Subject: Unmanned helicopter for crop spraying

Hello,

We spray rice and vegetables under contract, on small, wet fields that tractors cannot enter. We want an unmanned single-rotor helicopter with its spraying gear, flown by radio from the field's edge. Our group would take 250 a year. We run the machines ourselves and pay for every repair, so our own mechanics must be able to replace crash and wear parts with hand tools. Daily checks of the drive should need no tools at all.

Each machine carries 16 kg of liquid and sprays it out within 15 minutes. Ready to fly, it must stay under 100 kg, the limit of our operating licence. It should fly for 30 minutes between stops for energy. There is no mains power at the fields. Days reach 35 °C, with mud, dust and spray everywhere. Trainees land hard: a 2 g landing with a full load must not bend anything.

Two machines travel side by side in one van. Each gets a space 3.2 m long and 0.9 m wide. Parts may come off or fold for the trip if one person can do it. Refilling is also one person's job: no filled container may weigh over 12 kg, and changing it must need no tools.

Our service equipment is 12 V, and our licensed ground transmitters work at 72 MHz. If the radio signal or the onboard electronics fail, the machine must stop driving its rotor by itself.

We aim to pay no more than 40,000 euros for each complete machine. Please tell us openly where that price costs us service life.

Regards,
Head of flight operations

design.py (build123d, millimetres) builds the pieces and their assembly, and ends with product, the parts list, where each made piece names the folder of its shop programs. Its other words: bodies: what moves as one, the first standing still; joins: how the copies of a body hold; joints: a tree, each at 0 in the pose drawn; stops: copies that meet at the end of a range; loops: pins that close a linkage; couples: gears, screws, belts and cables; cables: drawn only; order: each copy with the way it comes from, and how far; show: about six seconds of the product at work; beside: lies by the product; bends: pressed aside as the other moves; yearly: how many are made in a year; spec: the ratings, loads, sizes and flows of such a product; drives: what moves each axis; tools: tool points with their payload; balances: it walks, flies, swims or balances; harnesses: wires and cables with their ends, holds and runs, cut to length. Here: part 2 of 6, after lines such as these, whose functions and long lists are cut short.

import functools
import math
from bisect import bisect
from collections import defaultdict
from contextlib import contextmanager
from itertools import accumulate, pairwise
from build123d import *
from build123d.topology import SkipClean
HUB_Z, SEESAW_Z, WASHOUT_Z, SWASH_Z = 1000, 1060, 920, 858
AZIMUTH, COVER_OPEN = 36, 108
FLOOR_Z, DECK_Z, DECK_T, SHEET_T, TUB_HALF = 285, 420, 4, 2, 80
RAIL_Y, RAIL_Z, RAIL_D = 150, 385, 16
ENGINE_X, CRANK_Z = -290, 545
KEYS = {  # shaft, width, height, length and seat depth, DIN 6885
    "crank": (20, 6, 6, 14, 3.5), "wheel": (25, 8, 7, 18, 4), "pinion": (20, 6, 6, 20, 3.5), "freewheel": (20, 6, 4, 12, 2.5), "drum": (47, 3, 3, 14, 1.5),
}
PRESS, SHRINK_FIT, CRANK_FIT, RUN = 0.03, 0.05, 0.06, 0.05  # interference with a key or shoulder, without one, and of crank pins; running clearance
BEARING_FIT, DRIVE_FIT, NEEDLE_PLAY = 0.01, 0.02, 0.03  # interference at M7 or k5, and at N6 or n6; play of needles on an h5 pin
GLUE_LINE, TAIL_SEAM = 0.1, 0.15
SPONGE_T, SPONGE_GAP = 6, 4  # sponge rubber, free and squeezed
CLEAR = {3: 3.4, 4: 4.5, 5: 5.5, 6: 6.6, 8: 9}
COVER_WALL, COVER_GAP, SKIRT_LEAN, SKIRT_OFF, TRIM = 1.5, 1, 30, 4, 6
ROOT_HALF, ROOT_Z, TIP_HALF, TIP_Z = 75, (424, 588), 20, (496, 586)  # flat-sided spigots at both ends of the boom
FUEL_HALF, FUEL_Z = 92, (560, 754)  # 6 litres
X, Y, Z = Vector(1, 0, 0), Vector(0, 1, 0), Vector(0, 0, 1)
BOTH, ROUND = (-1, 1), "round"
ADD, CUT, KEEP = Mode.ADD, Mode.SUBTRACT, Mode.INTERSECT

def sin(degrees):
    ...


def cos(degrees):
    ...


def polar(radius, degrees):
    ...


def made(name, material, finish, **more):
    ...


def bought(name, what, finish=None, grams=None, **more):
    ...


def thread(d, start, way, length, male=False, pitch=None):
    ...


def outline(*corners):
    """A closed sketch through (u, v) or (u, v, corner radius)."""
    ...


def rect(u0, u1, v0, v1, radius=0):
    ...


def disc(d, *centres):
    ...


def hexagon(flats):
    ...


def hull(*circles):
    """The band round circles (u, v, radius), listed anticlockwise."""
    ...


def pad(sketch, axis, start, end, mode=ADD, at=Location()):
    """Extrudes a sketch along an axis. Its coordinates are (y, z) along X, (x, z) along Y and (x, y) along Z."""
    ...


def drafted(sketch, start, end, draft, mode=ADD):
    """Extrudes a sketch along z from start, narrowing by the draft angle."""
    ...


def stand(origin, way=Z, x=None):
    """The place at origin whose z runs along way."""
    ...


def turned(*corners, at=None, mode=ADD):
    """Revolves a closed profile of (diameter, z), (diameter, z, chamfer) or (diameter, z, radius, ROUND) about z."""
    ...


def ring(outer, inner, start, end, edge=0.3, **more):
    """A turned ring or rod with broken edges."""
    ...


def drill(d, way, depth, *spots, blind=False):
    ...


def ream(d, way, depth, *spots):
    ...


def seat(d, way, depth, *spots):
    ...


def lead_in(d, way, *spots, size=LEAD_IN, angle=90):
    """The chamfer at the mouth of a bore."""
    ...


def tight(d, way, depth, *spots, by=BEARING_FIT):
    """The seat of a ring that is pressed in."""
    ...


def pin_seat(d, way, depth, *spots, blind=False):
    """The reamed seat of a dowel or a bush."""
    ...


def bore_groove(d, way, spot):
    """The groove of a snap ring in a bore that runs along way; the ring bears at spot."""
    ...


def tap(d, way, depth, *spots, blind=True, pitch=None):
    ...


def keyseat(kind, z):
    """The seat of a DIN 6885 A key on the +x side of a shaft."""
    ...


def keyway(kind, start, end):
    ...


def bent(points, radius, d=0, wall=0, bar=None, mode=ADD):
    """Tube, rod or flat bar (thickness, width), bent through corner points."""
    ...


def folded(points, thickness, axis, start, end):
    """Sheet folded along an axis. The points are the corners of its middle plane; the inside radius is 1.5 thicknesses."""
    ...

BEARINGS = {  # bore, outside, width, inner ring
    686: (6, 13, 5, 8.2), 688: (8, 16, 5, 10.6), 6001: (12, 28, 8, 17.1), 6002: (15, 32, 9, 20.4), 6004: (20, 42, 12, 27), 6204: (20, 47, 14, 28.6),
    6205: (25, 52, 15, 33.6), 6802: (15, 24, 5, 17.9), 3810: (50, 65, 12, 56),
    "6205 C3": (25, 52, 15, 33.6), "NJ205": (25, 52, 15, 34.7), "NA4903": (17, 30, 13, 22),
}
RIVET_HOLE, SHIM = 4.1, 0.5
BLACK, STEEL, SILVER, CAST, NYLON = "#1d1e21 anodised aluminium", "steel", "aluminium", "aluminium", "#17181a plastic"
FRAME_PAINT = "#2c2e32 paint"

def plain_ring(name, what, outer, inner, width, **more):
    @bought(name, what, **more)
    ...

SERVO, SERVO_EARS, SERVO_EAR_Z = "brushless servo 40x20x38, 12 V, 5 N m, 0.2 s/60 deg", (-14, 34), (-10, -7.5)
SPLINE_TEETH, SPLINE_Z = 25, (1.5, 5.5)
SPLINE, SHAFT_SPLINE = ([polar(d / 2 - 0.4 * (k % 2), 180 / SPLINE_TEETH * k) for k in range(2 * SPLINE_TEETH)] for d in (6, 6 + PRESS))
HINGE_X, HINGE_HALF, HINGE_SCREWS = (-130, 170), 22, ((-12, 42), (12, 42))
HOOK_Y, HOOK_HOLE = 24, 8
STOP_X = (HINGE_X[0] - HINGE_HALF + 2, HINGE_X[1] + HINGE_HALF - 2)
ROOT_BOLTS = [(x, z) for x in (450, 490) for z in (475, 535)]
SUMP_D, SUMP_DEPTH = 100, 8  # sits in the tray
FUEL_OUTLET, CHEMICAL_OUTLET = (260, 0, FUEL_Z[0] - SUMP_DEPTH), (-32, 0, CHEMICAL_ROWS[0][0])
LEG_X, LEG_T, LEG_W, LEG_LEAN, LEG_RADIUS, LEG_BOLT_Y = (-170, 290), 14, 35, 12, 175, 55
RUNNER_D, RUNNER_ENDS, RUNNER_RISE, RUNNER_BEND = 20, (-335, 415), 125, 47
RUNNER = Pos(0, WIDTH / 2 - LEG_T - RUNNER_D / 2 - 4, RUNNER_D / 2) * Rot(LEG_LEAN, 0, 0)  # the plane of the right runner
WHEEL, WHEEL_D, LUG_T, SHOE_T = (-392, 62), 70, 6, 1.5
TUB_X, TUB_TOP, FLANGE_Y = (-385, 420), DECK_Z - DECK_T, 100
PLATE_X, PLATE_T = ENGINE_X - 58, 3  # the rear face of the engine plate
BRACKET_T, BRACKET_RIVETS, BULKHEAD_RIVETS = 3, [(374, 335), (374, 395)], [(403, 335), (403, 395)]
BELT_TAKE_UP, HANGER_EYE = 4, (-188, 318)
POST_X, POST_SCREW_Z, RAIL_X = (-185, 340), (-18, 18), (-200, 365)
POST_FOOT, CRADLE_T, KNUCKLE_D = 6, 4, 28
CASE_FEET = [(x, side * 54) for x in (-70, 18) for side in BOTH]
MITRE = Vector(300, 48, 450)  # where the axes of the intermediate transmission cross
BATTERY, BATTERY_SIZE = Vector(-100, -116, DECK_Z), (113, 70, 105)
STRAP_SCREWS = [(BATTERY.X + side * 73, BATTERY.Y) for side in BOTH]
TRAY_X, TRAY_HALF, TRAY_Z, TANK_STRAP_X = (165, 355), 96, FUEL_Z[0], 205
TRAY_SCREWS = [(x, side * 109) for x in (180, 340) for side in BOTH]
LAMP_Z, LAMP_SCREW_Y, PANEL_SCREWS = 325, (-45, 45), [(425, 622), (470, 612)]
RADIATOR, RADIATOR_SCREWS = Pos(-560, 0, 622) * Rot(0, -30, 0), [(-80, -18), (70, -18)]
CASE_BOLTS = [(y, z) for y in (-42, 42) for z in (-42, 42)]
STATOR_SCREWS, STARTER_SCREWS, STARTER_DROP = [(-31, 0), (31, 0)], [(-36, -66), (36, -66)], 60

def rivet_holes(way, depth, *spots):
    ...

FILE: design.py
@made("Boom bracket", "aluminium 5052-H32", "#6f7175 paint")
def make_boom_bracket():
    with BuildPart() as bracket:
        pad(outline((362, 322, 5), (418, 322, 5), (418, 376, 20), (440, 412, 20), (506, 455, 10), (506, 560, 10), (484, 622, 10), (408, 638, 10), (385, 540), (362, 440)), Y, 0, BRACKET_T)
        pad(hull((405, 455, 18), (416, 530, 12)), Y, 0, BRACKET_T, CUT)
        rivet_holes(Y, BRACKET_T, *[(x, 0, z) for x, z in BRACKET_RIVETS + BULKHEAD_RIVETS])
        for x, z in ROOT_BOLTS:  # the boom is set in these slots until the belt tensioner stands at mid-travel
            pad(hull((x - BELT_TAKE_UP, z, CLEAR[6] / 2), (x + BELT_TAKE_UP, z, CLEAR[6] / 2)), Y, 0, BRACKET_T, CUT)
        drill(CLEAR[4], Y, BRACKET_T, *[(x, 0, z) for x, z in PANEL_SCREWS])
    return bracket.part


@made("Rear bulkhead", "aluminium 5052-H32", FRAME_PAINT)
def make_rear_bulkhead():
    web, side_y = TUB_X[1] - SHEET_T / 2, ROOT_HALF - SHEET_T / 2
    with BuildPart() as bulkhead:
        folded([(web - 26, -side_y), (web, -side_y), (web, side_y), (web - 26, side_y)], SHEET_T, Z, FLOOR_Z + 8, TUB_TOP - 4)
        for side in BOTH:
            rivet_holes(-Y * side, SHEET_T, *[(x, side * ROOT_HALF, z) for x, z in BULKHEAD_RIVETS])
        drill(CLEAR[5], -X, SHEET_T, *[(TUB_X[1], y, LAMP_Z) for y in LAMP_SCREW_Y])
        drill(36, -X, SHEET_T, (TUB_X[1], 0, LAMP_Z))
    return bulkhead.part


@made("Leaf leg", "aluminium 7075-T6", "#d4d6d0 paint")
def make_leaf_leg():
    foot = (RUNNER * Pos(0, (RUNNER_D + LEG_T) / 2, -11)).position
    top = FLOOR_Z - LEG_T / 2
    knee = foot.Y - (top - foot.Z) * sin(LEG_LEAN) / cos(LEG_LEAN)
    with BuildPart() as leg:
        bent([(0, -foot.Y, foot.Z), (0, -knee, top), (0, knee, top), foot], LEG_RADIUS, bar=(LEG_T, LEG_W))
        drill(CLEAR[8], -Z, LEG_T, *[(0, side * LEG_BOLT_Y, FLOOR_Z) for side in BOTH])
        for plane in (RUNNER, Rot(0, 0, 180) * RUNNER):
            drill(CLEAR[6], -Plane(plane).y_dir, LEG_T, *[(plane * Pos(0, RUNNER_D / 2 + LEG_T, z)).position for z in (0, RUNNER_RISE)])
    return leg.part


@made("Leg shoe", "aluminium 5052-H32", "#d4d6d0 paint")
def make_leg_shoe():
    """Covers the foot of a leg between the two tubes of its runner."""
    half, web = LEG_W / 2 + 2 * SHOE_T, SHOE_T / 2
    with BuildPart() as shoe:
        folded([(-half, 1 - LEG_T), (-half, web), (half, web), (half, 1 - LEG_T)], SHOE_T, Z, -10, RUNNER_RISE + 14)
        drill(CLEAR[6], Y, SHOE_T, *[(0, 0, z) for z in (0, RUNNER_RISE)])
    return shoe.part


@made("Runner", "aluminium 6061-T6", "#d9a441 anodised aluminium")
def make_runner():
    (front, rear), rise = RUNNER_ENDS, RUNNER_RISE
    with BuildPart() as runner:
        bent([(LEG_X[0] + 22, 0, rise), (front, 0, rise), (front, 0, 0), (rear, 0, 0), (rear, 0, rise), (LEG_X[1] - 22, 0, rise)], RUNNER_BEND, RUNNER_D, 2)
        drill(CLEAR[6], Y, RUNNER_D, *[(x, -RUNNER_D / 2, z) for x in LEG_X for z in (0, rise)])
    return runner.part


@made("Wheel lug", "aluminium 6061-T6", "#d9a441 anodised aluminium")
def make_wheel_lug():
    reach = RUNNER_ENDS[0] - RUNNER_D / 2 - WHEEL[0]
    with BuildPart() as lug:
        pad(outline((-12, -11, 8), (reach, -16), (reach, 16), (-12, 11, 8)), Y, -LUG_T / 2, LUG_T / 2)
        drill(CLEAR[6], Y, LUG_T, (0, -LUG_T / 2, 0))
    return lug.part


@made("Skid wheel", "acetal (POM)", "black plastic")
def make_skid_wheel():
    with BuildPart() as wheel:
        turned((10, 0, 0.3), (24, 0), (28, 2), (WHEEL_D, 2, 3), (WHEEL_D, 16, 3), (28, 16), (24, 18), (10, 18, 0.3))
    return wheel.part


@made("Wheel bush", "stainless steel 303", "stainless steel")
def make_wheel_bush():
    with BuildPart() as bush:
        turned((6.2, 0), (9.9, 0, 0.3), (9.9, 18.4), (16, 18.4), (16, 20.4, 0.3), (6.2, 20.4))
    return bush.part


@made("Rail post", "aluminium 6061-T6", BLACK)
def make_rail_post():
    reach = RAIL_Y - TUB_HALF
    upper = ((-13, 13, 10), (10, 13, 10), (24, 7, 10), (reach - POST_FOOT, 7, 5.5), (reach - POST_FOOT, 25, 2), (reach, 25, 0))
    with BuildPart() as post:
        pad(outline(*[(y, -z, r) for y, z, r in upper], *upper[::-1]), X, -6, 6)
        ream(RAIL_D, -X, 12, (6, 0, 0))
        drill(CLEAR[5], -Y, POST_FOOT, *[(0, reach, z) for z in POST_SCREW_Z])
        ream(4, -Z, 26, (0, 0, 13))
    return post.part


@made("Rail", "aluminium 6061-T6", BLACK)
def make_rail():
    with BuildPart() as rail:
        pad(disc(RAIL_D), X, *RAIL_X)
        pad(disc(RAIL_D - 6), X, *RAIL_X, CUT)
        ream(4, -Z, RAIL_D, *[(x, 0, RAIL_D / 2) for x in POST_X])
        ream(4, -Y, RAIL_D, *[(x, RAIL_D / 2, 0) for x in STOP_X])
    return rail.part


@made("Cover hinge", "aluminium 6061-T6", BLACK)
def make_cover_hinge():
    """A notch in the knuckle's end runs over a pin of the rail and ends the swing both ways."""
    shut, wide = -SKIRT_LEAN, -SKIRT_LEAN - COVER_OPEN
    ends = [tuple(Vector(polar(r, a)) + Vector(polar(2, a + turn)))[:2] for a, turn, radii in ((shut, 90, (3, 20)), (wide, -90, (20, 3))) for r in radii]
    with BuildPart() as hinge:
        pad(disc(KNUCKLE_D), X, -HINGE_HALF, HINGE_HALF)
        pad(rect(-SKIRT_OFF - 6, -SKIRT_OFF - GLUE_LINE, 0, 52), X, -HINGE_HALF, HINGE_HALF)
        fillet(hinge.edges().filter_by(Axis.X).filter_by_position(Axis.Z, 5, 20), 7.5)
        seat(RAIL_D + 0.1, -X, 2 * HINGE_HALF + 0.3, (HINGE_HALF, 0, 0))
        for side in BOTH:
            pad(outline(*ends[:2], polar(30, (shut + wide) / 2), *ends[2:]), X, side * (HINGE_HALF - 4.1), side * HINGE_HALF, CUT)
        rivet_holes(-Y, 6, *[(u, -SKIRT_OFF, v) for u, v in HINGE_SCREWS])
    return hinge.part


@bought("Cover hook", "rubber draw hook with pull-through anchor, 40 free, 48 hooked, 50 N", "black rubber", 6, material="rubber EPDM")
def make_cover_hook():
    """Anchored in the left cover, and pulled across the seam until its tooth drops into the right one."""
    with BuildPart() as hook:  # drawn at its hooked length
        pad(rect(-8, 8, -HOOK_Y - 8, HOOK_Y + 14, 6), Z, 3, 7)
        turned((0, -5), (6, -5), (11, -COVER_WALL), (HOOK_HOLE, -COVER_WALL), (HOOK_HOLE, 0), (13, 0), (13, 3), (0, 3), at=Pos(0, -HOOK_Y, 0))
        turned((0, -3), (7, -3), (6, 0), (6, 3), (0, 3), at=Pos(0, HOOK_Y - 1.3, 0))
    return hook.part


@made("Tank tray", "aluminium 5052-H32", FRAME_PAINT)
def make_tank_tray():
    side_y, low, top = TRAY_HALF - SHEET_T / 2, DECK_Z + SHEET_T / 2, TRAY_Z - SHEET_T / 2
    with BuildPart() as tray:
        folded([(-118, low), (-side_y, low), (-side_y, top), (side_y, top), (side_y, low), (118, low)], SHEET_T, X, *TRAY_X)
        pad(outline((208, 436, 4), (340, 436, 8), (340, 520, 6)), Y, -100, 100, CUT)
        pad(outline((180, 440, 6), (312, 524, 4), (180, 524, 8)), Y, -100, 100, CUT)
        drill(CLEAR[5], Z, SHEET_T, *[(x, y, DECK_Z) for x, y in TRAY_SCREWS])
        pad(disc(SUMP_D + 0.4, FUEL_OUTLET[:2]), Z, TRAY_Z - SHEET_T, TRAY_Z, CUT)
        for side in BOTH:
            drill(6.4, -Y * side, SHEET_T, (TANK_STRAP_X, side * TRAY_HALF, TRAY_Z - 22))
    return tray.part


@made("Tank strap", "stainless steel 304", "black paint")
def make_tank_strap():
    side_y, low, top = TRAY_HALF + 0.5, TRAY_Z - 32, FUEL_Z[1] + SPONGE_GAP + 0.5
    with BuildPart() as strap:
        folded([(-side_y, low), (-side_y, top - 14), (14 - side_y, top), (side_y - 14, top), (side_y, top - 14), (side_y, low)], 1, X, -10, 10)
        for side in BOTH:
            drill(CLEAR[5], Y * side, 1, (0, side * TRAY_HALF, TRAY_Z - 22))
    return strap.part


@made("Battery cradle", "aluminium 5052-H32", FRAME_PAINT)
def make_battery_cradle():
    x, y = BATTERY_SIZE[0] / 2 + 0.2, BATTERY_SIZE[1] / 2 + 0.2
    upper = [(82, 11, 5), (x + 6, y + 5, 5), (-x - 6, y + 5, 5), (-82, 11, 5)]
    with BuildPart() as cradle:
        pad(outline(*upper, *[(-u, -v, r) for u, v, r in upper]), Z, 0, CRADLE_T)
        pad(rect(-x, x, -y, y, 0.5), Z, 0, CRADLE_T, CUT)
        drill(CLEAR[5], Z, CRADLE_T, *[(u - BATTERY.X, 0, 0) for u, _ in STRAP_SCREWS])
    return cradle.part


@made("Battery strap", "stainless steel 304", "black paint")
def make_battery_strap():
    end, low, top = BATTERY_SIZE[0] / 2 + 0.5, CRADLE_T + 0.5, BATTERY_SIZE[2] + SPONGE_GAP + 0.5
    with BuildPart() as strap:
        folded([(-82, low), (-end, low), (-end, top), (end, top), (end, low), (82, low)], 1, Y, -11, 11)
        drill(CLEAR[5], Z, 1, *[(x - BATTERY.X, 0, CRADLE_T) for x, _ in STRAP_SCREWS])
    return strap.part


# ---------------------------------------------------------------- engine: 246 cc two-stroke flat twin, its inside

BORE, THROW, ROD_LENGTH, CYLINDER_OFFSET = 56, 25, 100, 13
CASE_HALF, CASE_LENGTH, CRANK_ROOM, CRANK_ROOM_D = 52, ENGINE_X - PLATE_X, 35, 92
WEB_D, WEB_X, CRANK_END = 80, (20, 34), (80, 100)
CYLINDER_LENGTH, HEAD_T, PORT_Z, PORT_FACE, PORT_SCREW_X = 104, 16, 64, 46, (-20, 20)
CYLINDER_BOLTS = [(x, y) for x in (-34, 34) for y in (-32, 32)]
INTAKE_SCREWS, CASE_DOWELS = [(x, y) for x in (-22, 22) for y in (-28, 28)], [(-30, -45), (30, -45)]
CARBURETTOR, AIR_SEAL_X = Vector(-198, 0, 692), 45
MUFFLER, MUFFLER_D, MUFFLER_HALF, PIPE_D, PIPE_Y = Vector(-280, 0, 305), 110, 135, 25, CASE_HALF + PORT_Z
JACKET, JACKET_DEPTH, JACKET_FLOOR, PISTON_POCKET_Z = (78, 66), 11, 81, (-13, 21)
TRANSFER_ENDS, TRANSFER_R, TRANSFER_TOP, EXHAUST_D = [polar(BORE / 2, angle) for angle in (32, 66)], 7.5, 64, 24  # 2 x 220 mm2, open for 126 degrees
BELL_DOWELS, CYLINDER_DOWELS = [(30, 46), (-30, -46)], [(-38, -12), (38, -12)]
HEAD_SEALS, SEAL_CORD, SEAL_GROOVE = (59.5, 81), 1.5, (2.1, 1.15)  # O-rings on both sides of the water jacket; width and depth of their grooves
PLATING = 0.02  # nickel with silicon carbide, on the honed bore
EARTH_POINT, GASKET_T, PISTON_PIN_HALF, RING_Z = (0, 50, 72), 0.5, 24, 23
CAST_STOCK = 1  # on the machined faces of castings


def square(half, radius, u=0, v=0):
    return rect(u - half, u + half, v - half, v + half, radius)


def transfer(side):
    """The section of a transfer passage, which lies open to the bore."""
    return hull(*[(side * x, y, TRANSFER_R) for x, y in TRANSFER_ENDS])


def seal_grooves():
    width = SEAL_GROOVE[0]
    return [disc(d + SEAL_CORD + width) - disc(d + SEAL_CORD - width) for d in HEAD_SEALS]


def crankcase_casting(stock=0):
    with BuildPart() as casting:
        pad(square(CASE_HALF, 8), X, -stock, CASE_LENGTH + stock)
        if stock:
            pad(rect(-CASE_HALF - stock, CASE_HALF + stock, -44, 44), X, -stock, CASE_LENGTH + stock)
            pad(rect(-44, 44, 0, CASE_HALF + stock), X, -stock, CASE_LENGTH + stock)
        room = ((CRANK_ROOM_D, -5), (CRANK_ROOM_D, CRANK_ROOM, 2), (48, CRANK_ROOM), (48, CRANK_ROOM + 13, 2), (36, CRANK_ROOM + 13), (36, CASE_LENGTH + 5))
        turned((0, -5), *room, (0, CASE_LENGTH + 5), at=stand((0, 0, 0), X, -Z), mode=CUT)
        for side, depth in ((1, CRANK_ROOM - 1), (-1, 12)):  # windows for the rods, and the mouths of the transfer passages
            pad(rect(-10, depth, -26, 26, 4), Y, 0, side * 60, CUT)
            ends = [(x + side * CYLINDER_OFFSET, z, TRANSFER_R) for x, z in TRANSFER_ENDS]
            pad(hull(*ends, *[(-20, z, r) for _, z, r in ends[::-1]]), Y, side * 30, side * 60, CUT)
        pad(rect(-10, 14, -14, 14, 4), Z, 0, 60, CUT)
    return casting.part


@made("Crankcase half", "aluminium A356", CAST)
def make_crankcase_half():
    with BuildPart() as half:
        add(crankcase_casting())
        tight(52, X, 15, (CRANK_ROOM, 0, 0), by=2 * DRIVE_FIT)  # still tight at 90 C
        seat(40, X, 9, (CRANK_ROOM + 15, 0, 0))
        lead_in(40, -X, (CASE_LENGTH, 0, 0))
        drill(CLEAR[6], X, 30, *[(0, y, z) for y, z in CASE_BOLTS])
        drill(CLEAR[6], -X, 30, *[(CASE_LENGTH, y, z) for y, z in CASE_BOLTS])
        pin_seat(4, X, 8.5, *[(0, y, z) for y, z in CASE_DOWELS], blind=True)
        pin_seat(4, -X, 8.5, *[(CASE_LENGTH, y, z) for y, z in BELL_DOWELS], blind=True)
        tap(4, -X, 8, *[(CASE_LENGTH, y, z) for y, z in STATOR_SCREWS])
        for side in BOTH:
            tap(6, -Y * side, 12, *[(x + side * CYLINDER_OFFSET, side * CASE_HALF, z) for x, z in CYLINDER_BOLTS if x > 0])
            pin_seat(4, -Y * side, 8.5, *[(x + side * CYLINDER_OFFSET, side * CASE_HALF, z) for x, z in CYLINDER_DOWELS if x > 0], blind=True)
        tap(5, -Z, 10, *[(x, y, CASE_HALF) for x, y in INTAKE_SCREWS if x > 0])
    return half.part


def cylinder_casting(stock=0):
    top = CYLINDER_LENGTH
    with BuildPart() as casting:
        turned((0, 0), (68, 0), (68, 66), (86, 75), (86, top - 8), (106, top - 8), (106, top + stock), (0, top + stock), at=Pos())
        pad(rect(-43, 43, -42, 42, 9), Z, -stock, 8)
        pad(hull(*[(side * x, y, TRANSFER_R + 5) for side in (1, -1) for x, y in TRANSFER_ENDS[::side]]), Z, 0, 72)
        pad(rect(-27, 27, PORT_Z - 16, PORT_Z + 14, 6), Y, 0, -PORT_FACE - stock)
        pad(rect(-11, 11, 66, top - 6, 4), Y, 0, 50)
        pad(disc(BORE - 2 * CAST_STOCK), Z, -5, top + 5, CUT)
        for side in BOTH:
            pad(transfer(side), Z, -5, TRANSFER_TOP, CUT)
        ring(*JACKET, JACKET_FLOOR, top + 5, 0, at=Pos(), mode=CUT)  # water jacket
    return casting.part


@made("Cylinder", "aluminium A356", CAST)
def make_cylinder():
    with BuildPart() as cylinder:
        add(cylinder_casting())
        seat(BORE + 2 * PLATING, -Z, CYLINDER_LENGTH + 1, (0, 0, CYLINDER_LENGTH))
        lead_in(BORE + 2 * PLATING, Z, (0, 0, 0), size=1.5, angle=60)  # closes the piston ring
        for groove in seal_grooves():
            pad(groove, Z, CYLINDER_LENGTH - SEAL_GROOVE[1], CYLINDER_LENGTH, CUT)
        pin_seat(4, Z, 8, *[(x, y, 0) for x, y in CYLINDER_DOWELS])
        drill(CLEAR[6], -Z, 8, *[(x, y, CYLINDER_LENGTH) for x, y in CYLINDER_BOLTS])
        drill(CLEAR[6], Z, 8, *[(x, y, 0) for x, y in CYLINDER_BOLTS])
        drill(EXHAUST_D, Y, 22, (0, -PORT_FACE, PORT_Z))
        tap(5, Y, 12.5, *[(x, -PORT_FACE, PORT_Z) for x in PORT_SCREW_X])
        tap(10, -Y, 8, (0, 50, 86))
        tap(4, -Y, 9, EARTH_POINT)
    return cylinder.part


def head_flat():
    return rect(-30, 30, 50, 54)


@made("Cylinder head", "aluminium 6061-T6", SILVER)
def make_cylinder_head():
    with BuildPart() as head:
        turned((0, 10), (24, 10), (40, 2), (BORE, 0), (106, 0, 0.5), (106, HEAD_T, 1), (80, HEAD_T), (66, 23), (0, 23))
        ring(*JACKET, 0, JACKET_DEPTH, 0, at=Pos(), mode=CUT)
        for groove in seal_grooves():
            pad(groove, Z, 0, SEAL_GROOVE[1], CUT)
        tap(14, -Z, 13, (0, 0, 23), blind=False, pitch=1.25)  # spark plug seat M14 x 1.25, ISO 28741
        drill(CLEAR[6], Z, HEAD_T, *[(x, y, 0) for x, y in CYLINDER_BOLTS])
        pad(head_flat(), Z, 0, HEAD_T, CUT)
        tap(10, -Y, 8, (0, 50, HEAD_T / 2))
    return head.part


@made("Head gasket", "copper", "copper")
def make_head_gasket():
    """O-rings seal on both its faces. Its water holes lie opposite the hose nipples, so that the coolant goes round the bore."""
    with BuildPart() as gasket:
        pad(disc(105) - disc(BORE + 0.5) - head_flat(), Z, 0, GASKET_T)
        pad(disc(5.5, *[polar(sum(JACKET) / 4, 270 + 18 * k) for k in range(-2, 3)]), Z, 0, GASKET_T, CUT)
        drill(6.2, Z, GASKET_T, *[(x, y, 0) for x, y in CYLINDER_BOLTS])
    return gasket.part


@functools.cache
def o_ring(bore, cord):
    @bought(f"O-ring {bore}x{cord}", f"ORING {bore}x{cord}", material="rubber FKM")
    def make():
        with BuildPart() as seal:
            Torus((bore + cord) / 2, cord / 2)
        return seal.part

    return make


@bought("Spark plug", "spark plug M14x1.25, 12.7 reach, with cap", "black rubber", 75, threads=[thread(14, (0, 0, 0), -Z, 12.7, True, 1.25)])
def make_spark_plug():
    with BuildPart() as plug:
        turned((0, -12.7), (14, -12.7, 0.8), (14, 0), (19, 0), (19, 14), (22, 16), (22, 26), (17, 30), (17, 52, 3), (0, 52))
        pad(hexagon(20.8), Z, 4, 12)
    return plug.part


@bought("Hose nipple", "hose nipple M10, 12 mm barb", "brass", 14, threads=[thread(10, (0, 0, 0), -Z, 7, True)])
def make_hose_nipple():
    with BuildPart() as nipple:
        turned((0, -7), (10, -7, 0.5), (10, 0), (12, 0), (12, 22, 1), (0, 22))
        pad(hexagon(13), Z, 4, 10)
        pad(disc(7), Z, -7, 22, CUT)
    return nipple.part


@made("Crank half", "alloy steel 42CrMo4", STEEL)
def make_crank_half():
    (inner, outer), (step, end), journal = WEB_X, CRANK_END, 25 + BEARING_FIT
    with BuildPart() as crank:
        turned((0, inner), (WEB_D - 1, inner, 0.5), (WEB_D - 1, outer, 0.5), (32, outer), (32, CRANK_ROOM), (journal, CRANK_ROOM), (journal, step, 0.8), (20, step), (20, end - 0.5, 0.8), (0, end - 0.5))
        tap(8, -Z, 16, (0, 0, end - 0.5))
        tight(20, Z, CRANK_ROOM - inner + 0.3, (THROW, 0, inner), by=CRANK_FIT)
        keyseat("crank", (step + end) / 2)
    return crank.part


@made("Middle web", "alloy steel 42CrMo4", STEEL)
def make_middle_web():
    with BuildPart() as web:
        ring(WEB_D - 1, 0, -6, 6, 0.5)
        for side in BOTH:
            tight(20, -Z * side, 12.3, (side * THROW, 0, side * 6), by=CRANK_FIT)
    return web.part


@made("Crank pin", "case-hardening steel 16MnCr5", STEEL)
def make_crank_pin():
    with BuildPart() as pin:
        ring(20, 0, -6, WEB_X[1], 0.8)
    return pin.part


BIG_END, SMALL_END = (26, 13), (18, 15)  # outside and width of the needle cages


@made("Connecting rod", "case-hardening steel 16MnCr5", STEEL)
def make_connecting_rod():
    """Its hardened and ground eyes are the outer raceways of the needles."""
    with BuildPart() as rod:
        pad(outline((0, -8), (ROD_LENGTH, -6), (ROD_LENGTH, 6), (0, 8)), Z, -4, 4)
        for x, d in ((0, 35), (ROD_LENGTH, 27)):
            pad(disc(d, (x, 0)), Z, -4, 4)
        fillet(rod.edges().filter_by(Axis.Z).filter_by(lambda e: 1 < abs(e.center().Y) < 9), 8)
        for x, d in ((0, 33), (ROD_LENGTH, 25)):
            pad(disc(d, (x, 0)), Z, -6.8, 6.8)
        for x, (bore, _) in ((0, BIG_END), (ROD_LENGTH, SMALL_END)):
            seat(bore, -Z, 14, (x, 0, 6.8))
            lead_in(bore, -Z, (x, 0, 6.8))
    return rod.part


make_big_end = plain_ring("Big end bearing", "needle cage bearing for crank pins 20x26x13", BIG_END[0], 20 + NEEDLE_PLAY, BIG_END[1], finish=STEEL, grams=14)
make_small_end = plain_ring("Small end bearing", "needle cage bearing for piston pins 14x18x15", SMALL_END[0], 14 + NEEDLE_PLAY, SMALL_END[1], finish=STEEL, grams=7)


@made("Piston pin", "case-hardening steel 16MnCr5", STEEL)
def make_piston_pin():
    with BuildPart() as pin:
        ring(14, 9, 0, 2 * PISTON_PIN_HALF, 0.5)
    return pin.part


@made("Piston pin plug", "aluminium 6061-T6", SILVER)
def make_piston_pin_plug():
    """Keeps the pin off the bore when the hot piston lets go of it."""
    with BuildPart() as plug:
        turned((0, -5), (8.9, -5, 0.5), (8.9, 0), (13.9, 0), (13.9, 3, 1), (0, 3))
    return plug.part


@bought("Piston ring", "piston ring 56 x 1.5", STEEL, 4, material="spring steel")
def make_piston_ring():
    with BuildPart() as split:
        ring(BORE - RUN, 51.6, 0, 1.5, 0)
        pad(rect(-1.15, 1.15, 0, BORE), Z, 0, 1.5, CUT)
    return split.part


def piston_pocket():
    return rect(-8, 8, -22, 22, 6)


def piston_casting():
    low, top = -22 - CAST_STOCK, 30 + CAST_STOCK
    with BuildPart() as casting:
        turned((0, -13 - CAST_STOCK), (47, -13 - CAST_STOCK), (47, low), (BORE + 3, low), (BORE + 3, top), (0, top), at=Pos())
        pad(piston_pocket(), Z, low, PISTON_POCKET_Z[1], CUT)
    return casting.part


@made("Piston", "aluminium A356", SILVER)
def make_piston():
    """Tapered, so that it runs with 0.05 of play at the skirt (150 C) and 0.2 at the crown (250 C)."""
    skirt, ring_land, top_land = (BORE - play for play in (0.1, 0.22, 0.4))
    with BuildPart() as piston:
        groove = ((ring_land, RING_Z), (51.4, RING_Z), (51.4, RING_Z + 1.6), (top_land, RING_Z + 1.6))
        turned((0, -13), (50, -13), (50, -22), (skirt, -22, 0.5), (skirt, 0), *groove, (top_land, 30, 0.5), (0, 30))
        pad(piston_pocket(), Z, *PISTON_POCKET_Z, CUT)
        tight(14, -X, BORE, (BORE / 2, 0, 0))
        drill(2, -Y, 9, (0, BORE / 2, RING_Z + 0.8), blind=True)  # a peg keeps the ring's gap away from the ports
    return piston.part


RING_GEAR = (1.5, 68, 64, 72)  # module, teeth, from, to


@made("Flywheel", "steel C45", "zinc steel")
def make_flywheel():
    module, count, start, end = RING_GEAR
    tip, (floor, hub) = module * (count + 2), CRANK_END
    with BuildPart() as wheel:
        turned((20, floor, 0.5), (84, floor), (84, start, 0.5), (tip, start), (tip, end), (94, end), (94, floor + 5, 2), (36, floor + 5), (36, hub, 0.5), (20, hub, 0.5))
        drill(12, -Z, 5, *[(*polar(30, 45 * k), floor + 5) for k in range(8)])
        keyway("crank", floor, hub)
        toothed(module, count, start, end)
    return wheel.part


make_magnet_ring = plain_ring("Magnet ring", "ferrite magnet ring 84x76x14, 12 poles", 83.9, 76, 14, finish="dark grey paint", grams=70)


@bought("Generator stator", "generator stator 12 V 180 W with ignition pickup", "copper", 330)
def make_generator_stator():
    with BuildPart() as stator:
        ring(66, 40, 0, 13)
        for k in range(12):
            pad(rect(28, 36, -5, 5, 1), Z, 0, 13, at=Rot(0, 0, 30 * k))
        pad(outline((35, 0), (66, 0), (66, 10), (56, 10), (56, 2), (35, 2)), Y, -4, 4)  # leads, out from under the flywheel
        pad(disc(CLEAR[4], *STATOR_SCREWS), Z, 0, 13, CUT)
    return stator.part


STARTER_FEET = [(y, z + STARTER_DROP) for y, z in STARTER_SCREWS]


@bought("Starter", "starter motor 12 V 350 W, 12-tooth inertia pinion", "zinc steel", 1150, threads=[thread(6, (0, y, z), -X, 14) for y, z in STARTER_FEET])
def make_starter():
    with BuildPart() as starter:
        turned((0, 13), (21, 13, 1), (21, 23), (12, 23), (12, 27), (56, 27), (56, 95, 4), (22, 95), (22, 100, 1), (0, 100), at=stand((0, 0, 0), -X))
        pad(hull(*[(y, z, 9) for y, z in STARTER_FEET]), X, -34, -27)
        pad(disc(14, *STARTER_FEET), X, -27, 0)
        pad(disc(6, *STARTER_FEET), X, -14, 0, CUT)
    return starter.part


CLUTCH = "centrifugal clutch 90 mm, three lined shoes, 35 N m"
FREEWHEEL_X = (115, 129)


@bought("Clutch rotor", CLUTCH, STEEL, 620)
def make_clutch_rotor():
    with BuildPart() as rotor:
        ring(84, 20, *CRANK_END)
        for k in range(3):
            pad(rect(20, 45, -3, 3), Z, *CRANK_END, CUT, Rot(0, 0, 60 + 120 * k))
        keyway("crank", *CRANK_END)
    return rotor.part


@bought("Clutch drum", CLUTCH, "blackened steel", 480)
def make_clutch_drum():
    (start, end), bore = FREEWHEEL_X, 47 - DRIVE_FIT
    with BuildPart() as drum:
        turned((84, 78), (90, 78), (90, 114, 2), (58, 114), (58, end + 4), (bore, end + 4, 0.5), (bore, start), (36, start), (36, 110), (84, 110))
        bore_groove(47, -Z, (0, 0, end))
        keyway("drum", start, end + 4)
    return drum.part


@bought("Freewheel", "sprag freewheel CSK20 PP 20x47x14, keyed on both rings, 50 N m", STEEL, 110)
def make_freewheel():
    d, width, _, _, depth = KEYS["drum"]
    with BuildPart() as freewheel:
        ring(d, 20, *FREEWHEEL_X)
        keyway("freewheel", *FREEWHEEL_X)
        pad(rect(d / 2 - depth, d, -width / 2, width / 2), Z, *FREEWHEEL_X, CUT)
    return freewheel.part


@bought("Reed valve", "reed valve plate, four petals", "black rubber", 60)
def make_reed_valve():
    with BuildPart() as valve:
        pad(rect(-30, 30, -36, 36, 7), Z, 0, 6)
        pad(disc(CLEAR[5], *INTAKE_SCREWS), Z, 0, 6, CUT)
        for side in BOTH:
            pad(rect(side, side * 11, -11, 11, 2), Z, 0, 6, CUT)
    return valve.part


INTAKE = Vector(ENGINE_X, 0, CRANK_Z + CASE_HALF + 6)
THROTTLE_SERVO_Y, INTAKE_D, INTAKE_FLANGE = -32, 28, 5
ELBOW = CARBURETTOR - INTAKE


def intake_casting():
    with BuildPart() as casting:
        pad(rect(-30, 30, -36, 36, 7), Z, 0, INTAKE_FLANGE)
        pad(disc(36), Z, 0, ELBOW.Z)
        with Locations((0, 0, ELBOW.Z)):
            Sphere(21)
        pad(disc(22), Z, ELBOW.Z, ELBOW.Z + 23)  # the gate's pad
        pad(disc(37, (0, ELBOW.Z)), X, 0, ELBOW.X - 32)
        pad(disc(INTAKE_D - 1), Z, 0, ELBOW.Z, CUT)
        pad(disc(INTAKE_D, (0, ELBOW.Z)), X, -10, ELBOW.X, CUT)
    return casting.part


@made("Intake manifold", "aluminium A356", FRAME_PAINT)
def make_intake_manifold():
    with BuildPart() as manifold:
        add(intake_casting())
        tight(30, -X, 12, (ELBOW.X - 32, 0, ELBOW.Z), by=SHRINK_FIT)
        drill(CLEAR[5], Z, INTAKE_FLANGE, *[(u, v, 0) for u, v in INTAKE_SCREWS])
    return manifold.part


@made("Throttle bracket", "aluminium 5052-H32", FRAME_PAINT)
def make_throttle_bracket():
    (x, _, z), ears, low = ELBOW, THROTTLE_SERVO_Y + SERVO_EAR_Z[1], INTAKE_FLANGE + SHEET_T / 2
    with BuildPart() as bracket:
        folded([(-21, low), (ears + SHEET_T / 2, low), (ears + SHEET_T / 2, z + 22)], SHEET_T, X, -30, x + 18)
        pad(outline((-30, 0), (30, 0), (30, 22, 6), (x + 18, z - 46, 6), (x + 18, z + 22, 6), (x - 22, z + 22, 6), (-30, 22, 6)), Y, -50, 0, KEEP)
        pad(rect(x - 10.3, x + 10.3, z - 30.3, z + 10.3, 1), Y, -50, 0, CUT)
        drill(CLEAR[5], Z, SHEET_T, *[(u, v, INTAKE_FLANGE) for u, v in INTAKE_SCREWS if v < 0])
        drill(CLEAR[3], Y, SHEET_T, *[(x, ears, z - u) for u in SERVO_EARS])
    return bracket.part

@bought("Carburettor", "float carburettor, 26 mm, butterfly throttle", SILVER, 520)
def make_carburettor():
    with BuildPart() as body:
        turned((0, -44), (30, -44, 1), (30, -32), (42, -32), (42, 22), (62, 34), (62, AIR_SEAL_X), (44, AIR_SEAL_X), (44, 58, 1), (0, 58), at=stand((0, 0, 0), X))
        turned((0, -62), (20, -62), (20, -57), (50, -57, 8), (50, -32), (56, -32), (56, -26), (34, -26), (34, 26), (46, 26), (46, 36, 5), (0, 36), at=Pos(-4, 0, 0))
        pad(disc(16), Y, -24, 24)
        pad(disc(6, (-4, -40)), Y, 0, 36)
        pad(disc(26), X, -44, 58, CUT)
        pad(disc(6 + RUN), Y, -24, 22, CUT)
    return body.part


@bought("Butterfly", "float carburettor, 26 mm, butterfly throttle", "brass", 20)
def make_butterfly():
    with BuildPart() as valve:
        pad(disc(6), Y, -24.2, 21.8)
        pad(disc(25), X, -0.6, 0.6, at=Rot(0, 10, 0))
        pad(disc(12), Y, THROTTLE_SERVO_Y + SPLINE_Z[0], -24.2)
        pad(outline(*SPLINE), Z, *SPLINE_Z, CUT, stand(Y * THROTTLE_SERVO_Y, Y, -Z))
    return valve.part


AIR_BOX_X, AIR_BOX_HALF, AIR_BOX_Z, AIR_BOX_FOOT, AIR_PORT, AIR_PORT_D = (-150, -96), 85, (640, 752), 582, (-123, 712), 32
AIR_BOX_SCREWS, AIR_LID_SCREWS = [(-112, -14), (-112, 14)], [(AIR_PORT[0], side * (AIR_BOX_HALF + 2)) for side in BOTH]
FILTER_Y, FILTER_T, AIR_OUTLET_D = 50, 15, 44.5
MOULD_WALL, DRAFT, SNORKEL_LENGTH, SNORKEL_LEAN, SNORKEL_DEPTH, SNORKEL_TOP = 2.5, 1, 112, 27, 28, 50


def air_box_body(wall=0):
    (front, rear), (low, top) = AIR_BOX_X, AIR_BOX_Z
    with BuildPart() as body:
        drafted(rect(front + wall, rear - wall, wall - AIR_BOX_HALF, AIR_BOX_HALF - wall, 9 - wall), top, low + wall, DRAFT)
        drafted(rect(wall - 126, rear - 3 - wall, wall - 26, 26 - wall, 6 - wall), low + 5, AIR_BOX_FOOT + wall, DRAFT)
    return body.part


@made("Air cleaner box", "ABS", NYLON)
def make_air_cleaner_box():
    (front, rear), (low, top) = AIR_BOX_X, AIR_BOX_Z
    with BuildPart() as case:
        add(air_box_body())
        drafted(disc(8, *AIR_LID_SCREWS), top, top - 9, DRAFT)
        add(air_box_body(MOULD_WALL), mode=CUT)
        for y in (side * FILTER_Y + edge * (FILTER_T / 2 + 1.1) for side in BOTH for edge in BOTH):  # the filter elements slide in between these ribs
            drafted(rect(front + 3, rear - 3, y - 1, y + 1), low + 1, low + 36, 0.6)
        pad(disc(AIR_PORT_D, AIR_PORT), Y, -100, 100, CUT)
        pad(disc(AIR_OUTLET_D, (0, CARBURETTOR.Z)), X, front, front + 10, CUT)
        drill(2.3, -Z, 9, *[(x, y, top) for x, y in AIR_LID_SCREWS])
        drill(CLEAR[5], Z, MOULD_WALL, *[(x, y, AIR_BOX_FOOT) for x, y in AIR_BOX_SCREWS])
    return case.part


@made("Air cleaner lid", "aluminium 5052-H32", FRAME_PAINT)
def make_air_cleaner_lid():
    with BuildPart() as lid:
        pad(rect(*AIR_BOX_X, -AIR_BOX_HALF - 7, AIR_BOX_HALF + 7, 14), Z, 0, SHEET_T)
        drill(CLEAR[3], Z, SHEET_T, *[(x, y, 0) for x, y in AIR_LID_SCREWS])
    return lid.part


@bought("Air seal", "ORING 44x5")
def make_air_seal():
    """Squeezed to 4 mm between the carburettor and the air cleaner."""
    with BuildPart() as seal:
        Torus(24.5, 2.5)
    return seal.part


@bought("Air filter", "panel air filter element in a moulded frame, 49x109x15", "yellow plastic", 20)
def make_air_filter():
    (front, rear), (low, top) = AIR_BOX_X, AIR_BOX_Z
    taper = MOULD_WALL + (top - low) * sin(DRAFT)
    with BuildPart() as element:
        pad(outline((front + MOULD_WALL, top), (front + taper, low + MOULD_WALL), (rear - taper, low + MOULD_WALL), (rear - MOULD_WALL, top)), Y, -FILTER_T / 2, FILTER_T / 2)
    return element.part


def snorkel_plan(wall=0):
    return hull((0, 0, 22 - wall), (SNORKEL_LENGTH, 0, 30 - wall))


def snorkel_body(wall=0):
    with BuildPart() as body:
        drafted(snorkel_plan(wall), 0, SNORKEL_DEPTH - wall, DRAFT)
        fillet(body.edges().group_by(Axis.Z)[-1], 3.2 - wall)
    return body.part


@made("Snorkel", "ABS", NYLON)
def make_snorkel():
    low, mouth = SNORKEL_DEPTH - 4, Pos(SNORKEL_LENGTH, 0, 0)
    with BuildPart() as snorkel:
        add(snorkel_body())
        turned((0, low), (51, low), (50, SNORKEL_TOP), (0, SNORKEL_TOP), at=mouth)
        add(snorkel_body(MOULD_WALL), mode=CUT)
        turned((0, low), (45, low), (46, SNORKEL_TOP), (0, SNORKEL_TOP), at=mouth, mode=CUT)
    return snorkel.part


@made("Snorkel back", "aluminium 5052-H32", FRAME_PAINT)
def make_snorkel_back():
    with BuildPart() as back:
        pad(snorkel_plan() - disc(AIR_PORT_D), Z, 0, SHEET_T)
    return back.part


@bought("Snorkel collar", "rubber collar 76x50x14", "black rubber", 30, material="rubber EPDM")
def make_snorkel_collar():
    with BuildPart() as collar:
        turned((48.5, -14), (76, -14, 3), (76, 0, 4), (48.5, 0))
    return collar.part


MUFFLER_T, END_DEPTH, END_RADIUS = 1.5, 7, 4.5  # shallow ends leave room for their shields
PIPE_Z, PIPE_FRONT, PIPE_BEND = 420, -520, 38  # the upper run, the front of the loop and the radius of its bends
FLANGE_Z, BAFFLE_Y, MOUNT_LENGTH, HANGER_T = CRANK_Z - PORT_FACE - GASKET_T, 70, 15, 3


def port_outline():
    return rect(-28, 28, -18, 18, 14)


@made("Exhaust gasket", "copper", "copper")
def make_exhaust_gasket():
    with BuildPart() as gasket:
        pad(port_outline() - disc(EXHAUST_D), Z, 0, GASKET_T)
        drill(CLEAR[5], Z, GASKET_T, *[(x, 0, 0) for x in PORT_SCREW_X])
    return gasket.part


def exhaust_pipe(side):
    x, top = ENGINE_X + side * CYLINDER_OFFSET, FLANGE_Z - 1
    with BuildPart() as pipe:
        bent([(x, 0, top), (x, 0, PIPE_Z), (PIPE_FRONT, 0, PIPE_Z), (PIPE_FRONT, 0, MUFFLER.Z), (MUFFLER.X - 40, 0, MUFFLER.Z)], PIPE_BEND, PIPE_D, 1.5)
    return pipe.part


@made("Left exhaust pipe", "stainless steel 304", "#4a4038 paint")
def make_left_exhaust_pipe():
    return exhaust_pipe(-1)


@made("Right exhaust pipe", "stainless steel 304", "#4a4038 paint")
def make_right_exhaust_pipe():
    return exhaust_pipe(1)


@made("Exhaust flange", "stainless steel 304", "#4a4038 paint")
def make_exhaust_flange():
    with BuildPart() as flange:
        pad(port_outline(), Z, -4, 0)
        drill(PIPE_D + 0.1, -Z, 4, (0, 0, 0))
        drill(CLEAR[5], -Z, 4, *[(x, 0, 0) for x in PORT_SCREW_X])
    return flange.part


@made("Muffler shell", "stainless steel 304", "#4a4038 paint")
def make_muffler_shell():
    with BuildPart() as shell:
        pad(disc(MUFFLER_D), Y, -MUFFLER_HALF, MUFFLER_HALF)
        pad(disc(MUFFLER_D - 2 * MUFFLER_T), Y, -MUFFLER_HALF, MUFFLER_HALF, CUT)
        drill(PIPE_D, X, 5, *[(-MUFFLER_D / 2, side * PIPE_Y, 0) for side in BOTH])
        drill(PIPE_D, Z, 5, (0, 0, -MUFFLER_D / 2))
    return shell.part


@made("Muffler end", "stainless steel 304", "#4a4038 paint")
def make_muffler_end():
    with BuildPart() as end:
        bore, rim = MUFFLER_D - 2 * MUFFLER_T, (MUFFLER_D, -MUFFLER_T, END_RADIUS + MUFFLER_T, ROUND)
        turned((0, -MUFFLER_T), rim, (MUFFLER_D, END_DEPTH), (bore, END_DEPTH), (bore, 0, END_RADIUS, ROUND), (0, 0))
    return end.part


@made("Muffler baffle", "stainless steel 304", "stainless steel")
def make_muffler_baffle():
    """Each cylinder blows into an end chamber, and through these holes into the middle one."""
    with BuildPart() as baffle:
        pad(disc(MUFFLER_D - 2 * MUFFLER_T - 0.1), Z, 0, MUFFLER_T)
        drill(6, Z, MUFFLER_T, *[(*polar(radius, 360 / count * k), 0) for radius, count in ((24, 6), (40, 12)) for k in range(count)])
    return baffle.part


@made("Muffler hanger", "stainless steel 304", "#4a4038 paint")
def make_muffler_hanger():
    x, z = HANGER_EYE[0] - MUFFLER.X, HANGER_EYE[1] - MUFFLER.Z
    with BuildPart() as hanger:
        pad(hull((0, 0, 36), (x, z, 11)) - disc(MUFFLER_D), Y, -HANGER_T / 2, HANGER_T / 2)
        drill(CLEAR[6], Y, HANGER_T, (x, -HANGER_T / 2, z))
    return hanger.part


@bought("Exhaust mount", "silicone rubber mount 20x15, M6 inserts at both ends", "black rubber", 14, threads=[thread(6, (0, 0, 0), Z, 7), thread(6, Z * MOUNT_LENGTH, -Z, 7)])
def make_exhaust_mount():
    top = MOUNT_LENGTH
    with BuildPart() as mount:
        turned((0, 7), (6, 7), (6, 0), (20, 0), (18, top / 2), (20, top), (6, top), (6, top - 7), (0, top - 7))
    return mount.part


@made("Tailpipe", "stainless steel 304", "#4a4038 paint")
def make_tailpipe():
    with BuildPart() as pipe:
        ring(PIPE_D, PIPE_D - 3, -90, 20, 0)
    return pipe.part


# Heat shields stand between the exhaust and the side covers, open or shut. They are bright toward the exhaust and painted outside
SHIELD_T, SHIELD_GAP, SHIELD_FLOAT, BOSS_D = 1.5, 8, 1.5, 8
STUD_LENGTH, SHIELD_NUT = 8, (7, 10, 4.7)  # the nut's flats, flange and height
SHIELD_TOP, SHIELD_OUTER, SHIELD_INNER = 485, 26, 40  # its top, and its reach from the pipe's axis outside and inside the loop
SHIELD_STUD_X, SHIELD_WINDOW_X = (-400, -365), -365
END_SHIELD_BORE, END_SHIELD_DEPTH, END_SHIELD_RADIUS = MUFFLER_D + 10, 18, 16
END_STUDS = [polar(35, 120 * k) for k in range(3)]


def pipe_studs(side):
    """Where a pipe carries its shield, in x and z. The first stud holds it in place."""
    port, bend, (upper, lower) = ENGINE_X + side * CYLINDER_OFFSET, PIPE_BEND * (1 - cos(45)), SHIELD_STUD_X
    return [(upper, PIPE_Z), (port - bend, PIPE_Z + bend), (PIPE_FRONT + bend, PIPE_Z - bend), (PIPE_FRONT + PIPE_BEND, MUFFLER.Z), (lower, MUFFLER.Z)]


def pipe_shield(side):
    """Follows the pipe's loop. Its slots point at the round hole, so that the hot pipe can grow under it."""
    port, (fixed, *sliding) = ENGINE_X + side * CYLINDER_OFFSET, pipe_studs(side)
    ahead, behind, front, rear = port - SHIELD_OUTER, port + SHIELD_OUTER, PIPE_FRONT - SHIELD_OUTER, MUFFLER.X - MUFFLER_D / 2
    top, waist, bottom, corner = PIPE_Z + SHIELD_OUTER, PIPE_Z - SHIELD_INNER, MUFFLER.Z - SHIELD_OUTER, PIPE_BEND + SHIELD_OUTER
    with BuildSketch() as blank:
        add(outline(
            (behind, SHIELD_TOP, 10), (ahead, SHIELD_TOP, 10), (ahead, top, 20), (front, top, corner), (front, bottom, corner),
            (rear, bottom), (rear, waist, 6), (behind, waist, 50),
        ))
        add(disc(END_SHIELD_BORE + 2 * (SHIELD_T + 4), (MUFFLER.X, MUFFLER.Z)), mode=CUT)
        fillet(blank.vertices().filter_by_position(Axis.X, SHIELD_WINDOW_X, rear).filter_by_position(Axis.Y, bottom - 1, waist - 10), 4)
        add(rect(PIPE_FRONT + SHIELD_INNER, SHIELD_WINDOW_X, MUFFLER.Z + SHIELD_INNER, waist, 16), mode=CUT)
        for spot in sliding:
            with Locations(spot):
                SlotCenterToCenter(2 * SHIELD_FLOAT, CLEAR[4], Vector(1, 0).get_signed_angle(Vector(spot) - Vector(fixed), Z), mode=CUT)
    with BuildPart() as shield:
        pad(blank.sketch, Y, 0, side * SHIELD_T)
        drill(CLEAR[4], Y * side, SHIELD_T, (fixed[0], 0, fixed[1]))
    return shield.part


@made("Left pipe shield", "aluminium 5052-H32", "#4a4038 paint")
def make_left_pipe_shield():
    return pipe_shield(-1)


@made("Right pipe shield", "aluminium 5052-H32", "#4a4038 paint")
def make_right_pipe_shield():
    return pipe_shield(1)


@made("Muffler shield", "aluminium 5052-H32", "#4a4038 paint", inside=SILVER)
def make_muffler_shield():
    """A cup over the muffler's end, open to the air all round its rim."""
    outside = END_SHIELD_BORE + 2 * SHIELD_T
    with BuildPart() as shield:
        rim = (outside, -SHIELD_T, END_SHIELD_RADIUS + SHIELD_T, ROUND)
        turned((0, -SHIELD_T), rim, (outside, END_SHIELD_DEPTH), (END_SHIELD_BORE, END_SHIELD_DEPTH), (END_SHIELD_BORE, 0, END_SHIELD_RADIUS, ROUND), (0, 0))
        drill(CLEAR[4], Z, SHIELD_T, *[(x, y, -SHIELD_T) for x, y in END_STUDS])
    return shield.part


@bought("Shield stud", "round spacer 8x8 with a male thread M4x8, stainless steel 304", "stainless steel", material="stainless steel 304", threads=[thread(4, Z * SHIELD_GAP, Z, STUD_LENGTH, True)])
def make_shield_stud():
    tip = SHIELD_GAP + STUD_LENGTH
    with BuildPart() as stud:
        turned((0, 0), (BOSS_D, 0), (BOSS_D, SHIELD_GAP), (4, SHIELD_GAP), (4, tip, 0.5), (0, tip))
    return stud.part


@bought("Shield nut", "all-metal flange lock nut M4, stainless steel", "stainless steel", material="stainless steel 304", threads=[thread(4, (0, 0, 0), Z, SHIELD_NUT[2])])
def make_shield_nut():
    """Tightened to 0.6 N m over its locking torque only, so that the shield slides under it."""
    flats, flange, high = SHIELD_NUT
    with BuildPart() as nut:
        turned((4, 0), (1.2 * flats, 0), (1.2 * flats, high - 1), (0.9 * flats, high), (4, high))
        pad(hexagon(flats), Z, 0, high, KEEP)
        ring(flange, 4, 0, 0.8, 0)
    return nut.part


RADIATOR_HALF = TUB_HALF - SHEET_T
RADIATOR_THREADS = [thread(5, (u, side * RADIATOR_HALF, w), -Y * side, 10) for u, w in RADIATOR_SCREWS for side in BOTH]


@bought("Radiator", "brazed aluminium radiator 300x156x36 with cap and thermostat", "#26272a paint", 1900, threads=RADIATOR_THREADS)
def make_radiator():
    with BuildPart() as radiator:
        pad(rect(-150, 185, -36, 0, 6), Y, -RADIATOR_HALF, RADIATOR_HALF)
        with BuildSketch():
            with GridLocations(0, 10, 1, 13):
                Rectangle(240, 4)
        extrude(amount=-36, mode=CUT)
        turned((0, 0), (24, 0), (24, 14), (38, 14), (38, 24, 3), (0, 24), at=Pos(170, -48, 0))
        pad(disc(12, (168, -18)), Y, -RADIATOR_HALF - 16, RADIATOR_HALF + 16)
        pad(disc(12, (-135, 30)), Z, -52, -30)
        for side in BOTH:
            pad(disc(5, *RADIATOR_SCREWS), Y, side * RADIATOR_HALF, side * (RADIATOR_HALF - 10), CUT)
    return radiator.part


SCOOP_FOOT, SCOOP_VANES, SCOOP_TOP = -30, 2, 150


def scoop_body(*rims):
    """A loft through rims (z, distance from the radiator's outline); the top one is the flared lip."""
    sketches = []
    for z, grow in rims:
        front, rear, half, radius = (-163, 146, 97, 20) if z == SCOOP_TOP else (-151, 144, TUB_HALF, 1)
        sketches.append(Pos(0, 0, z) * rect(front - grow, rear + grow, -half - grow, half + grow, radius + grow))
    return Solid.make_loft([sketch.wire() for sketch in sketches], ruled=True)


SCOOP_OUTSIDE = ((SCOOP_VANES, 2.9), (40, 3.4), (SCOOP_TOP, 2.5))


def scoop_moulding():
    """Catches the downwash: a flared lip in front, arched cheeks and three vanes over the radiator."""
    low, foot = SCOOP_VANES, SCOOP_FOOT
    with BuildPart() as vanes:
        for y in (-40, 0, 40):
            pad(outline((y - 1.3, low), (y + 1.3, low), (y + 0.55, 80), (y - 0.55, 80)), X, -152.5, 145.5)
        pad(outline((-160, 38), (-109, 38), (-112, 90), (-160, 90)), Y, -50, 50, CUT)
    with BuildPart() as scoop:
        add(scoop_body((foot, 2.5), *SCOOP_OUTSIDE))
        add(scoop_body((foot, 0.32), (low, 0), (40, 0.7), (SCOOP_TOP, 0)), mode=CUT)
        add(vanes.part)
        pad(outline((-170, foot), (109, foot), (110, low), (150, low), (150, 42), (30, 72, 300), (-118, 46, 18), (-132, SCOOP_TOP), (-170, SCOOP_TOP)), Y, -110, 110, KEEP)
    return scoop.part


@made("Nose scoop", "ABS", NYLON)
def make_nose_scoop():
    with BuildPart() as scoop:
        add(scoop_moulding())
        for side in BOTH:
            drill(5.2, -Y * side, 4, *[(u, side * (TUB_HALF + 3), w) for u, w in RADIATOR_SCREWS])
    return scoop.part


# ---------------------------------------------------------------- transmission, about the apex of the bevel pair

MODULE, INPUT_TEETH, WHEEL_TEETH, TAKE_OFF_TEETH = 2, 17, 42, 18
BEVEL_MODULE, PINION_TEETH, CROWN_TEETH, MITRE_TEETH, PULLEY_TEETH, BELT_PITCH = 3, 15, 45, 24, (24, 28), 5
INPUT = (0, MODULE * (INPUT_TEETH + WHEEL_TEETH) / 2)
APEX_Z = CRANK_Z - INPUT[1]
TAKE_OFF = (MITRE.Y, MITRE.Z - APEX_Z)
SPLIT_X, CHAMBER_X, WALL_X, GEAR_X = -134, -104, -88, (-130, -108)
CASE_FLOOR, CASE_TOP, SUMP_SEAT, CROWN_BACK = DECK_Z - APEX_Z, 62, -44, 55
COVER_SCREWS, BELL_SCREWS = [(-54.5, 0), (-27, -47), (20, -60), (78.5, -36), (61, 6)], [(-21.5, 80.5), (21.5, 80.5)]
COVER_DOWELS, OIL_PLUGS = [(-47, -27), (70, -13)], [(-50, -38, -44), (0, -84, 30)]
OIL_GLASS = (0, -38, -22)  # level with the lowest rollers of the layshaft's bearing
TOWER_SCREWS, TOWER_HEIGHT = [polar(80, 30 + 60 * k) for k in range(6)], 187
TOWER_Z = APEX_Z + CASE_TOP
SERVO_DECK_Z, SERVO_DECK_T, SERVO_DECK_SCREWS = TOWER_Z + TOWER_HEIGHT, 8, [polar(31.5, 120 * k) for k in range(3)]
MAST_D, CROWN_SEAT_D, MAST_TOP, CROWN_PINS, HUB_BOLT_Z, TEETER_Z = 25, 32, 1024, (38, 48), 970, HUB_Z + 8
BELL_X, BELL_ROOM_D, TOWER_D, REGISTER_D, REGISTER_DEPTH = ENGINE_X + CASE_LENGTH, 98, 172, 144, 6
TOWER_SPIGOT, SPIGOT_LENGTH = REGISTER_D - 2 * RUN, REGISTER_DEPTH - 1
ROLLER_X, PINION_KEY_X = (-95, -80), -67.5  # the roller bearing behind the bevel pinion
PINION_TOE, PINION_BACK = 46.5, -ROLLER_X[1] - SHIM


def spur_chamber(grow=0):
    return hull((0, 0, 48 + grow), (*TAKE_OFF, 24 + grow), (*INPUT, 24 + grow))


def gear_case_casting(stock=0):
    front, floor, top = SPLIT_X - stock, CASE_FLOOR - stock, CASE_TOP + stock
    with BuildPart() as casting:
        pad(spur_chamber(12), X, front, WALL_X)
        pad(rect(-24, 24, 70, AIR_BOX_FOOT - APEX_Z, 3), X, front, WALL_X)
        pad(rect(-150, 100, -100, 100), Z, floor - 20, floor, CUT)
        pad(outline((front, -64), (33, -64, 10), (33, 64, 10), (front, 64)), Z, floor, CASE_FLOOR + 12)
        pad(rect(WALL_X - 12, 33, -33, 33, 10), Z, floor, 48)
        turned((0, 4), (154, 4, 4), (154, 40), (TOWER_D, 46), (TOWER_D, top), (0, top), at=Pos())
        for x, y, z in OIL_PLUGS:
            pad(disc(22, (x, z)), Y, 0, y)
        pad(disc(26, OIL_GLASS[::2]), Y, 0, OIL_GLASS[1])
        pad(spur_chamber(), X, front, CHAMBER_X, CUT)
        pad(disc(REGISTER_D - 2 * CAST_STOCK), Z, 9, top, CUT)
        pad(rect(-70, 28, -28, 28, 6), Z, SUMP_SEAT, 9, CUT)
        pad(rect(-70, -30, -28, 28, 6), Z, CASE_FLOOR + 8, top, CUT)
    return casting.part


@made("Gear case", "aluminium A356", CAST)
def make_gear_case():
    with BuildPart() as case:
        add(gear_case_casting())
        for centre, outside, width, relief, depth in (((0, 0), 52, ROLLER_X[1] - CHAMBER_X, 44, 12), (INPUT, 32, 9, 24, 2), (TAKE_OFF, 28, 8, 22, 9)):
            tight(outside, X, width, (CHAMBER_X, *centre))
            seat(relief, X, depth, (CHAMBER_X + width, *centre))
        pad(disc(REGISTER_D), Z, CASE_TOP - REGISTER_DEPTH, CASE_TOP, CUT)  # centres the tower on the lower mast bearing
        lead_in(REGISTER_D, -Z, (0, 0, CASE_TOP))
        tight(47, -Z, 14, (0, 0, SUMP_SEAT))
        seat(36, -Z, 2, (0, 0, SUMP_SEAT - 14))
        tap(5, X, 12, *[(SPLIT_X, y, z) for y, z in COVER_SCREWS + BELL_SCREWS])
        pin_seat(4, X, 8.5, *[(SPLIT_X, y, z) for y, z in COVER_DOWELS], blind=True)
        tap(5, -Z, 10, *[(x, y, CASE_TOP) for x, y in TOWER_SCREWS])
        tap(5, -Z, 9, *[(x, y, AIR_BOX_FOOT - APEX_Z) for x, y in AIR_BOX_SCREWS])
        tap(8, Z, 12, *[(x, y, CASE_FLOOR) for x, y in CASE_FEET], blind=False)
        tap(8, Y, 14, *OIL_PLUGS, blind=False)
        tap(16, Y, 11, OIL_GLASS, blind=False, pitch=1.5)
    return case.part


def oil_plug(name, what, vented):
    @bought(name, what, "zinc steel", 10, threads=[thread(8, (0, 0, 0), -Z, 10, True)])
    def make():
        with BuildPart() as plug:
            turned((0, -10), (8, -10, 0.5), (8, 0), (15.5, 0), (15.5, 2), (0, 2))
            pad(hexagon(12), Z, 2, 8)
            if vented:
                pad(disc(3), Z, -10, 6.5, CUT)
                pad(disc(2, (0, 5)), Y, -7, 7, CUT)
        return plug.part

    return make


make_drain_plug = oil_plug("Drain plug", "flanged drain plug M8 with captive sealing ring", False)
make_breather_plug = oil_plug("Breather plug", "breather plug M8 with splash baffle and captive sealing ring", True)


@bought("Oil sight glass", "oil sight glass M16x1.5 in an aluminium body, with captive sealing ring", SILVER, 10, threads=[thread(16, (0, 0, 0), -Z, 9, True, 1.5)])
def make_oil_glass():
    with BuildPart() as sight:
        turned((0, -9), (16, -9, 0.5), (16, 0), (22, 0), (22, 2), (0, 2))
        pad(hexagon(19), Z, 2, 7)
        pad(disc(11), Z, 5, 7, CUT)
    return sight.part


def clutch_housing_casting(stock=0):
    with BuildPart() as casting:
        pad(spur_chamber(12), X, SPLIT_X - 10, SPLIT_X + stock)
        pad(rect(-10, 50, CASE_FLOOR, -50), X, SPLIT_X - 10, SPLIT_X + stock)
        pad(rect(-100, 100, CASE_FLOOR - 20, CASE_FLOOR + 1), X, SPLIT_X - 20, SPLIT_X + 5, CUT)
        pad(disc(58), X, SPLIT_X - 20, SPLIT_X - 5)
        pad(hull((0, TAKE_OFF[1], 18), (*TAKE_OFF, 18)), X, SPLIT_X - 14, SPLIT_X - 5)
        pad(disc(108, INPUT), X, BELL_X - stock, SPLIT_X - 8)
        pad(square(CASE_HALF, 8, *INPUT), X, BELL_X - stock, BELL_X + 12)
        pad(disc(BELL_ROOM_D, INPUT), X, BELL_X - 5, SPLIT_X - 20, CUT)
    return casting.part


@made("Clutch housing", "aluminium A356", CAST)
def make_clutch_housing():
    with BuildPart() as housing:
        add(clutch_housing_casting())
        for centre, number, relief, depth in (((0, 0), 6204, 36, 1.5), (INPUT, 6004, 32, 9), (TAKE_OFF, 6001, 22, 1.5)):
            _, outside, width, _ = BEARINGS[number]
            tight(outside, -X, width, (SPLIT_X, *centre))
            seat(relief, -X, depth, (SPLIT_X - width, *centre))
        drill(CLEAR[5], -X, 10, *[(SPLIT_X, y, z) for y, z in COVER_SCREWS])
        drill(CLEAR[5], -X, 20, *[(SPLIT_X, y, z) for y, z in BELL_SCREWS])
        seat(12, X, 5, *[(SPLIT_X - 20, y, z) for y, z in BELL_SCREWS])
        lead_in(32, -X, (SPLIT_X - BEARINGS[6004][2], *INPUT))
        pin_seat(4, -X, 10, *[(SPLIT_X, y, z) for y, z in COVER_DOWELS])
        pin_seat(4, X, 8.5, *[(BELL_X, y, INPUT[1] + z) for y, z in BELL_DOWELS], blind=True)  # put the crankshaft in line with the input shaft
        tap(6, X, 12, *[(BELL_X, y, INPUT[1] + z) for y, z in CASE_BOLTS], blind=False)
    return housing.part


def tower_room():
    with BuildPart() as room:
        turned((0, -40), (134, -40), (134, 9), (46, 50), (46, TOWER_HEIGHT + 40), (0, TOWER_HEIGHT + 40), at=Pos())
    return room.part


def tower_casting(stock=0):
    top = TOWER_HEIGHT + stock
    with BuildPart() as casting:
        outside = ((0, -SPIGOT_LENGTH - stock), (TOWER_SPIGOT + 2 * stock, -SPIGOT_LENGTH - stock), (TOWER_SPIGOT + 2 * stock, -stock), (TOWER_D, -stock), (TOWER_D, 8), (148, 8, 2), (148, 11), (58, 52), (58, 158), (74, 168), (74, top))
        turned(*outside, (0, top), at=Pos())
        add(tower_room(), mode=CUT)
    return casting.part
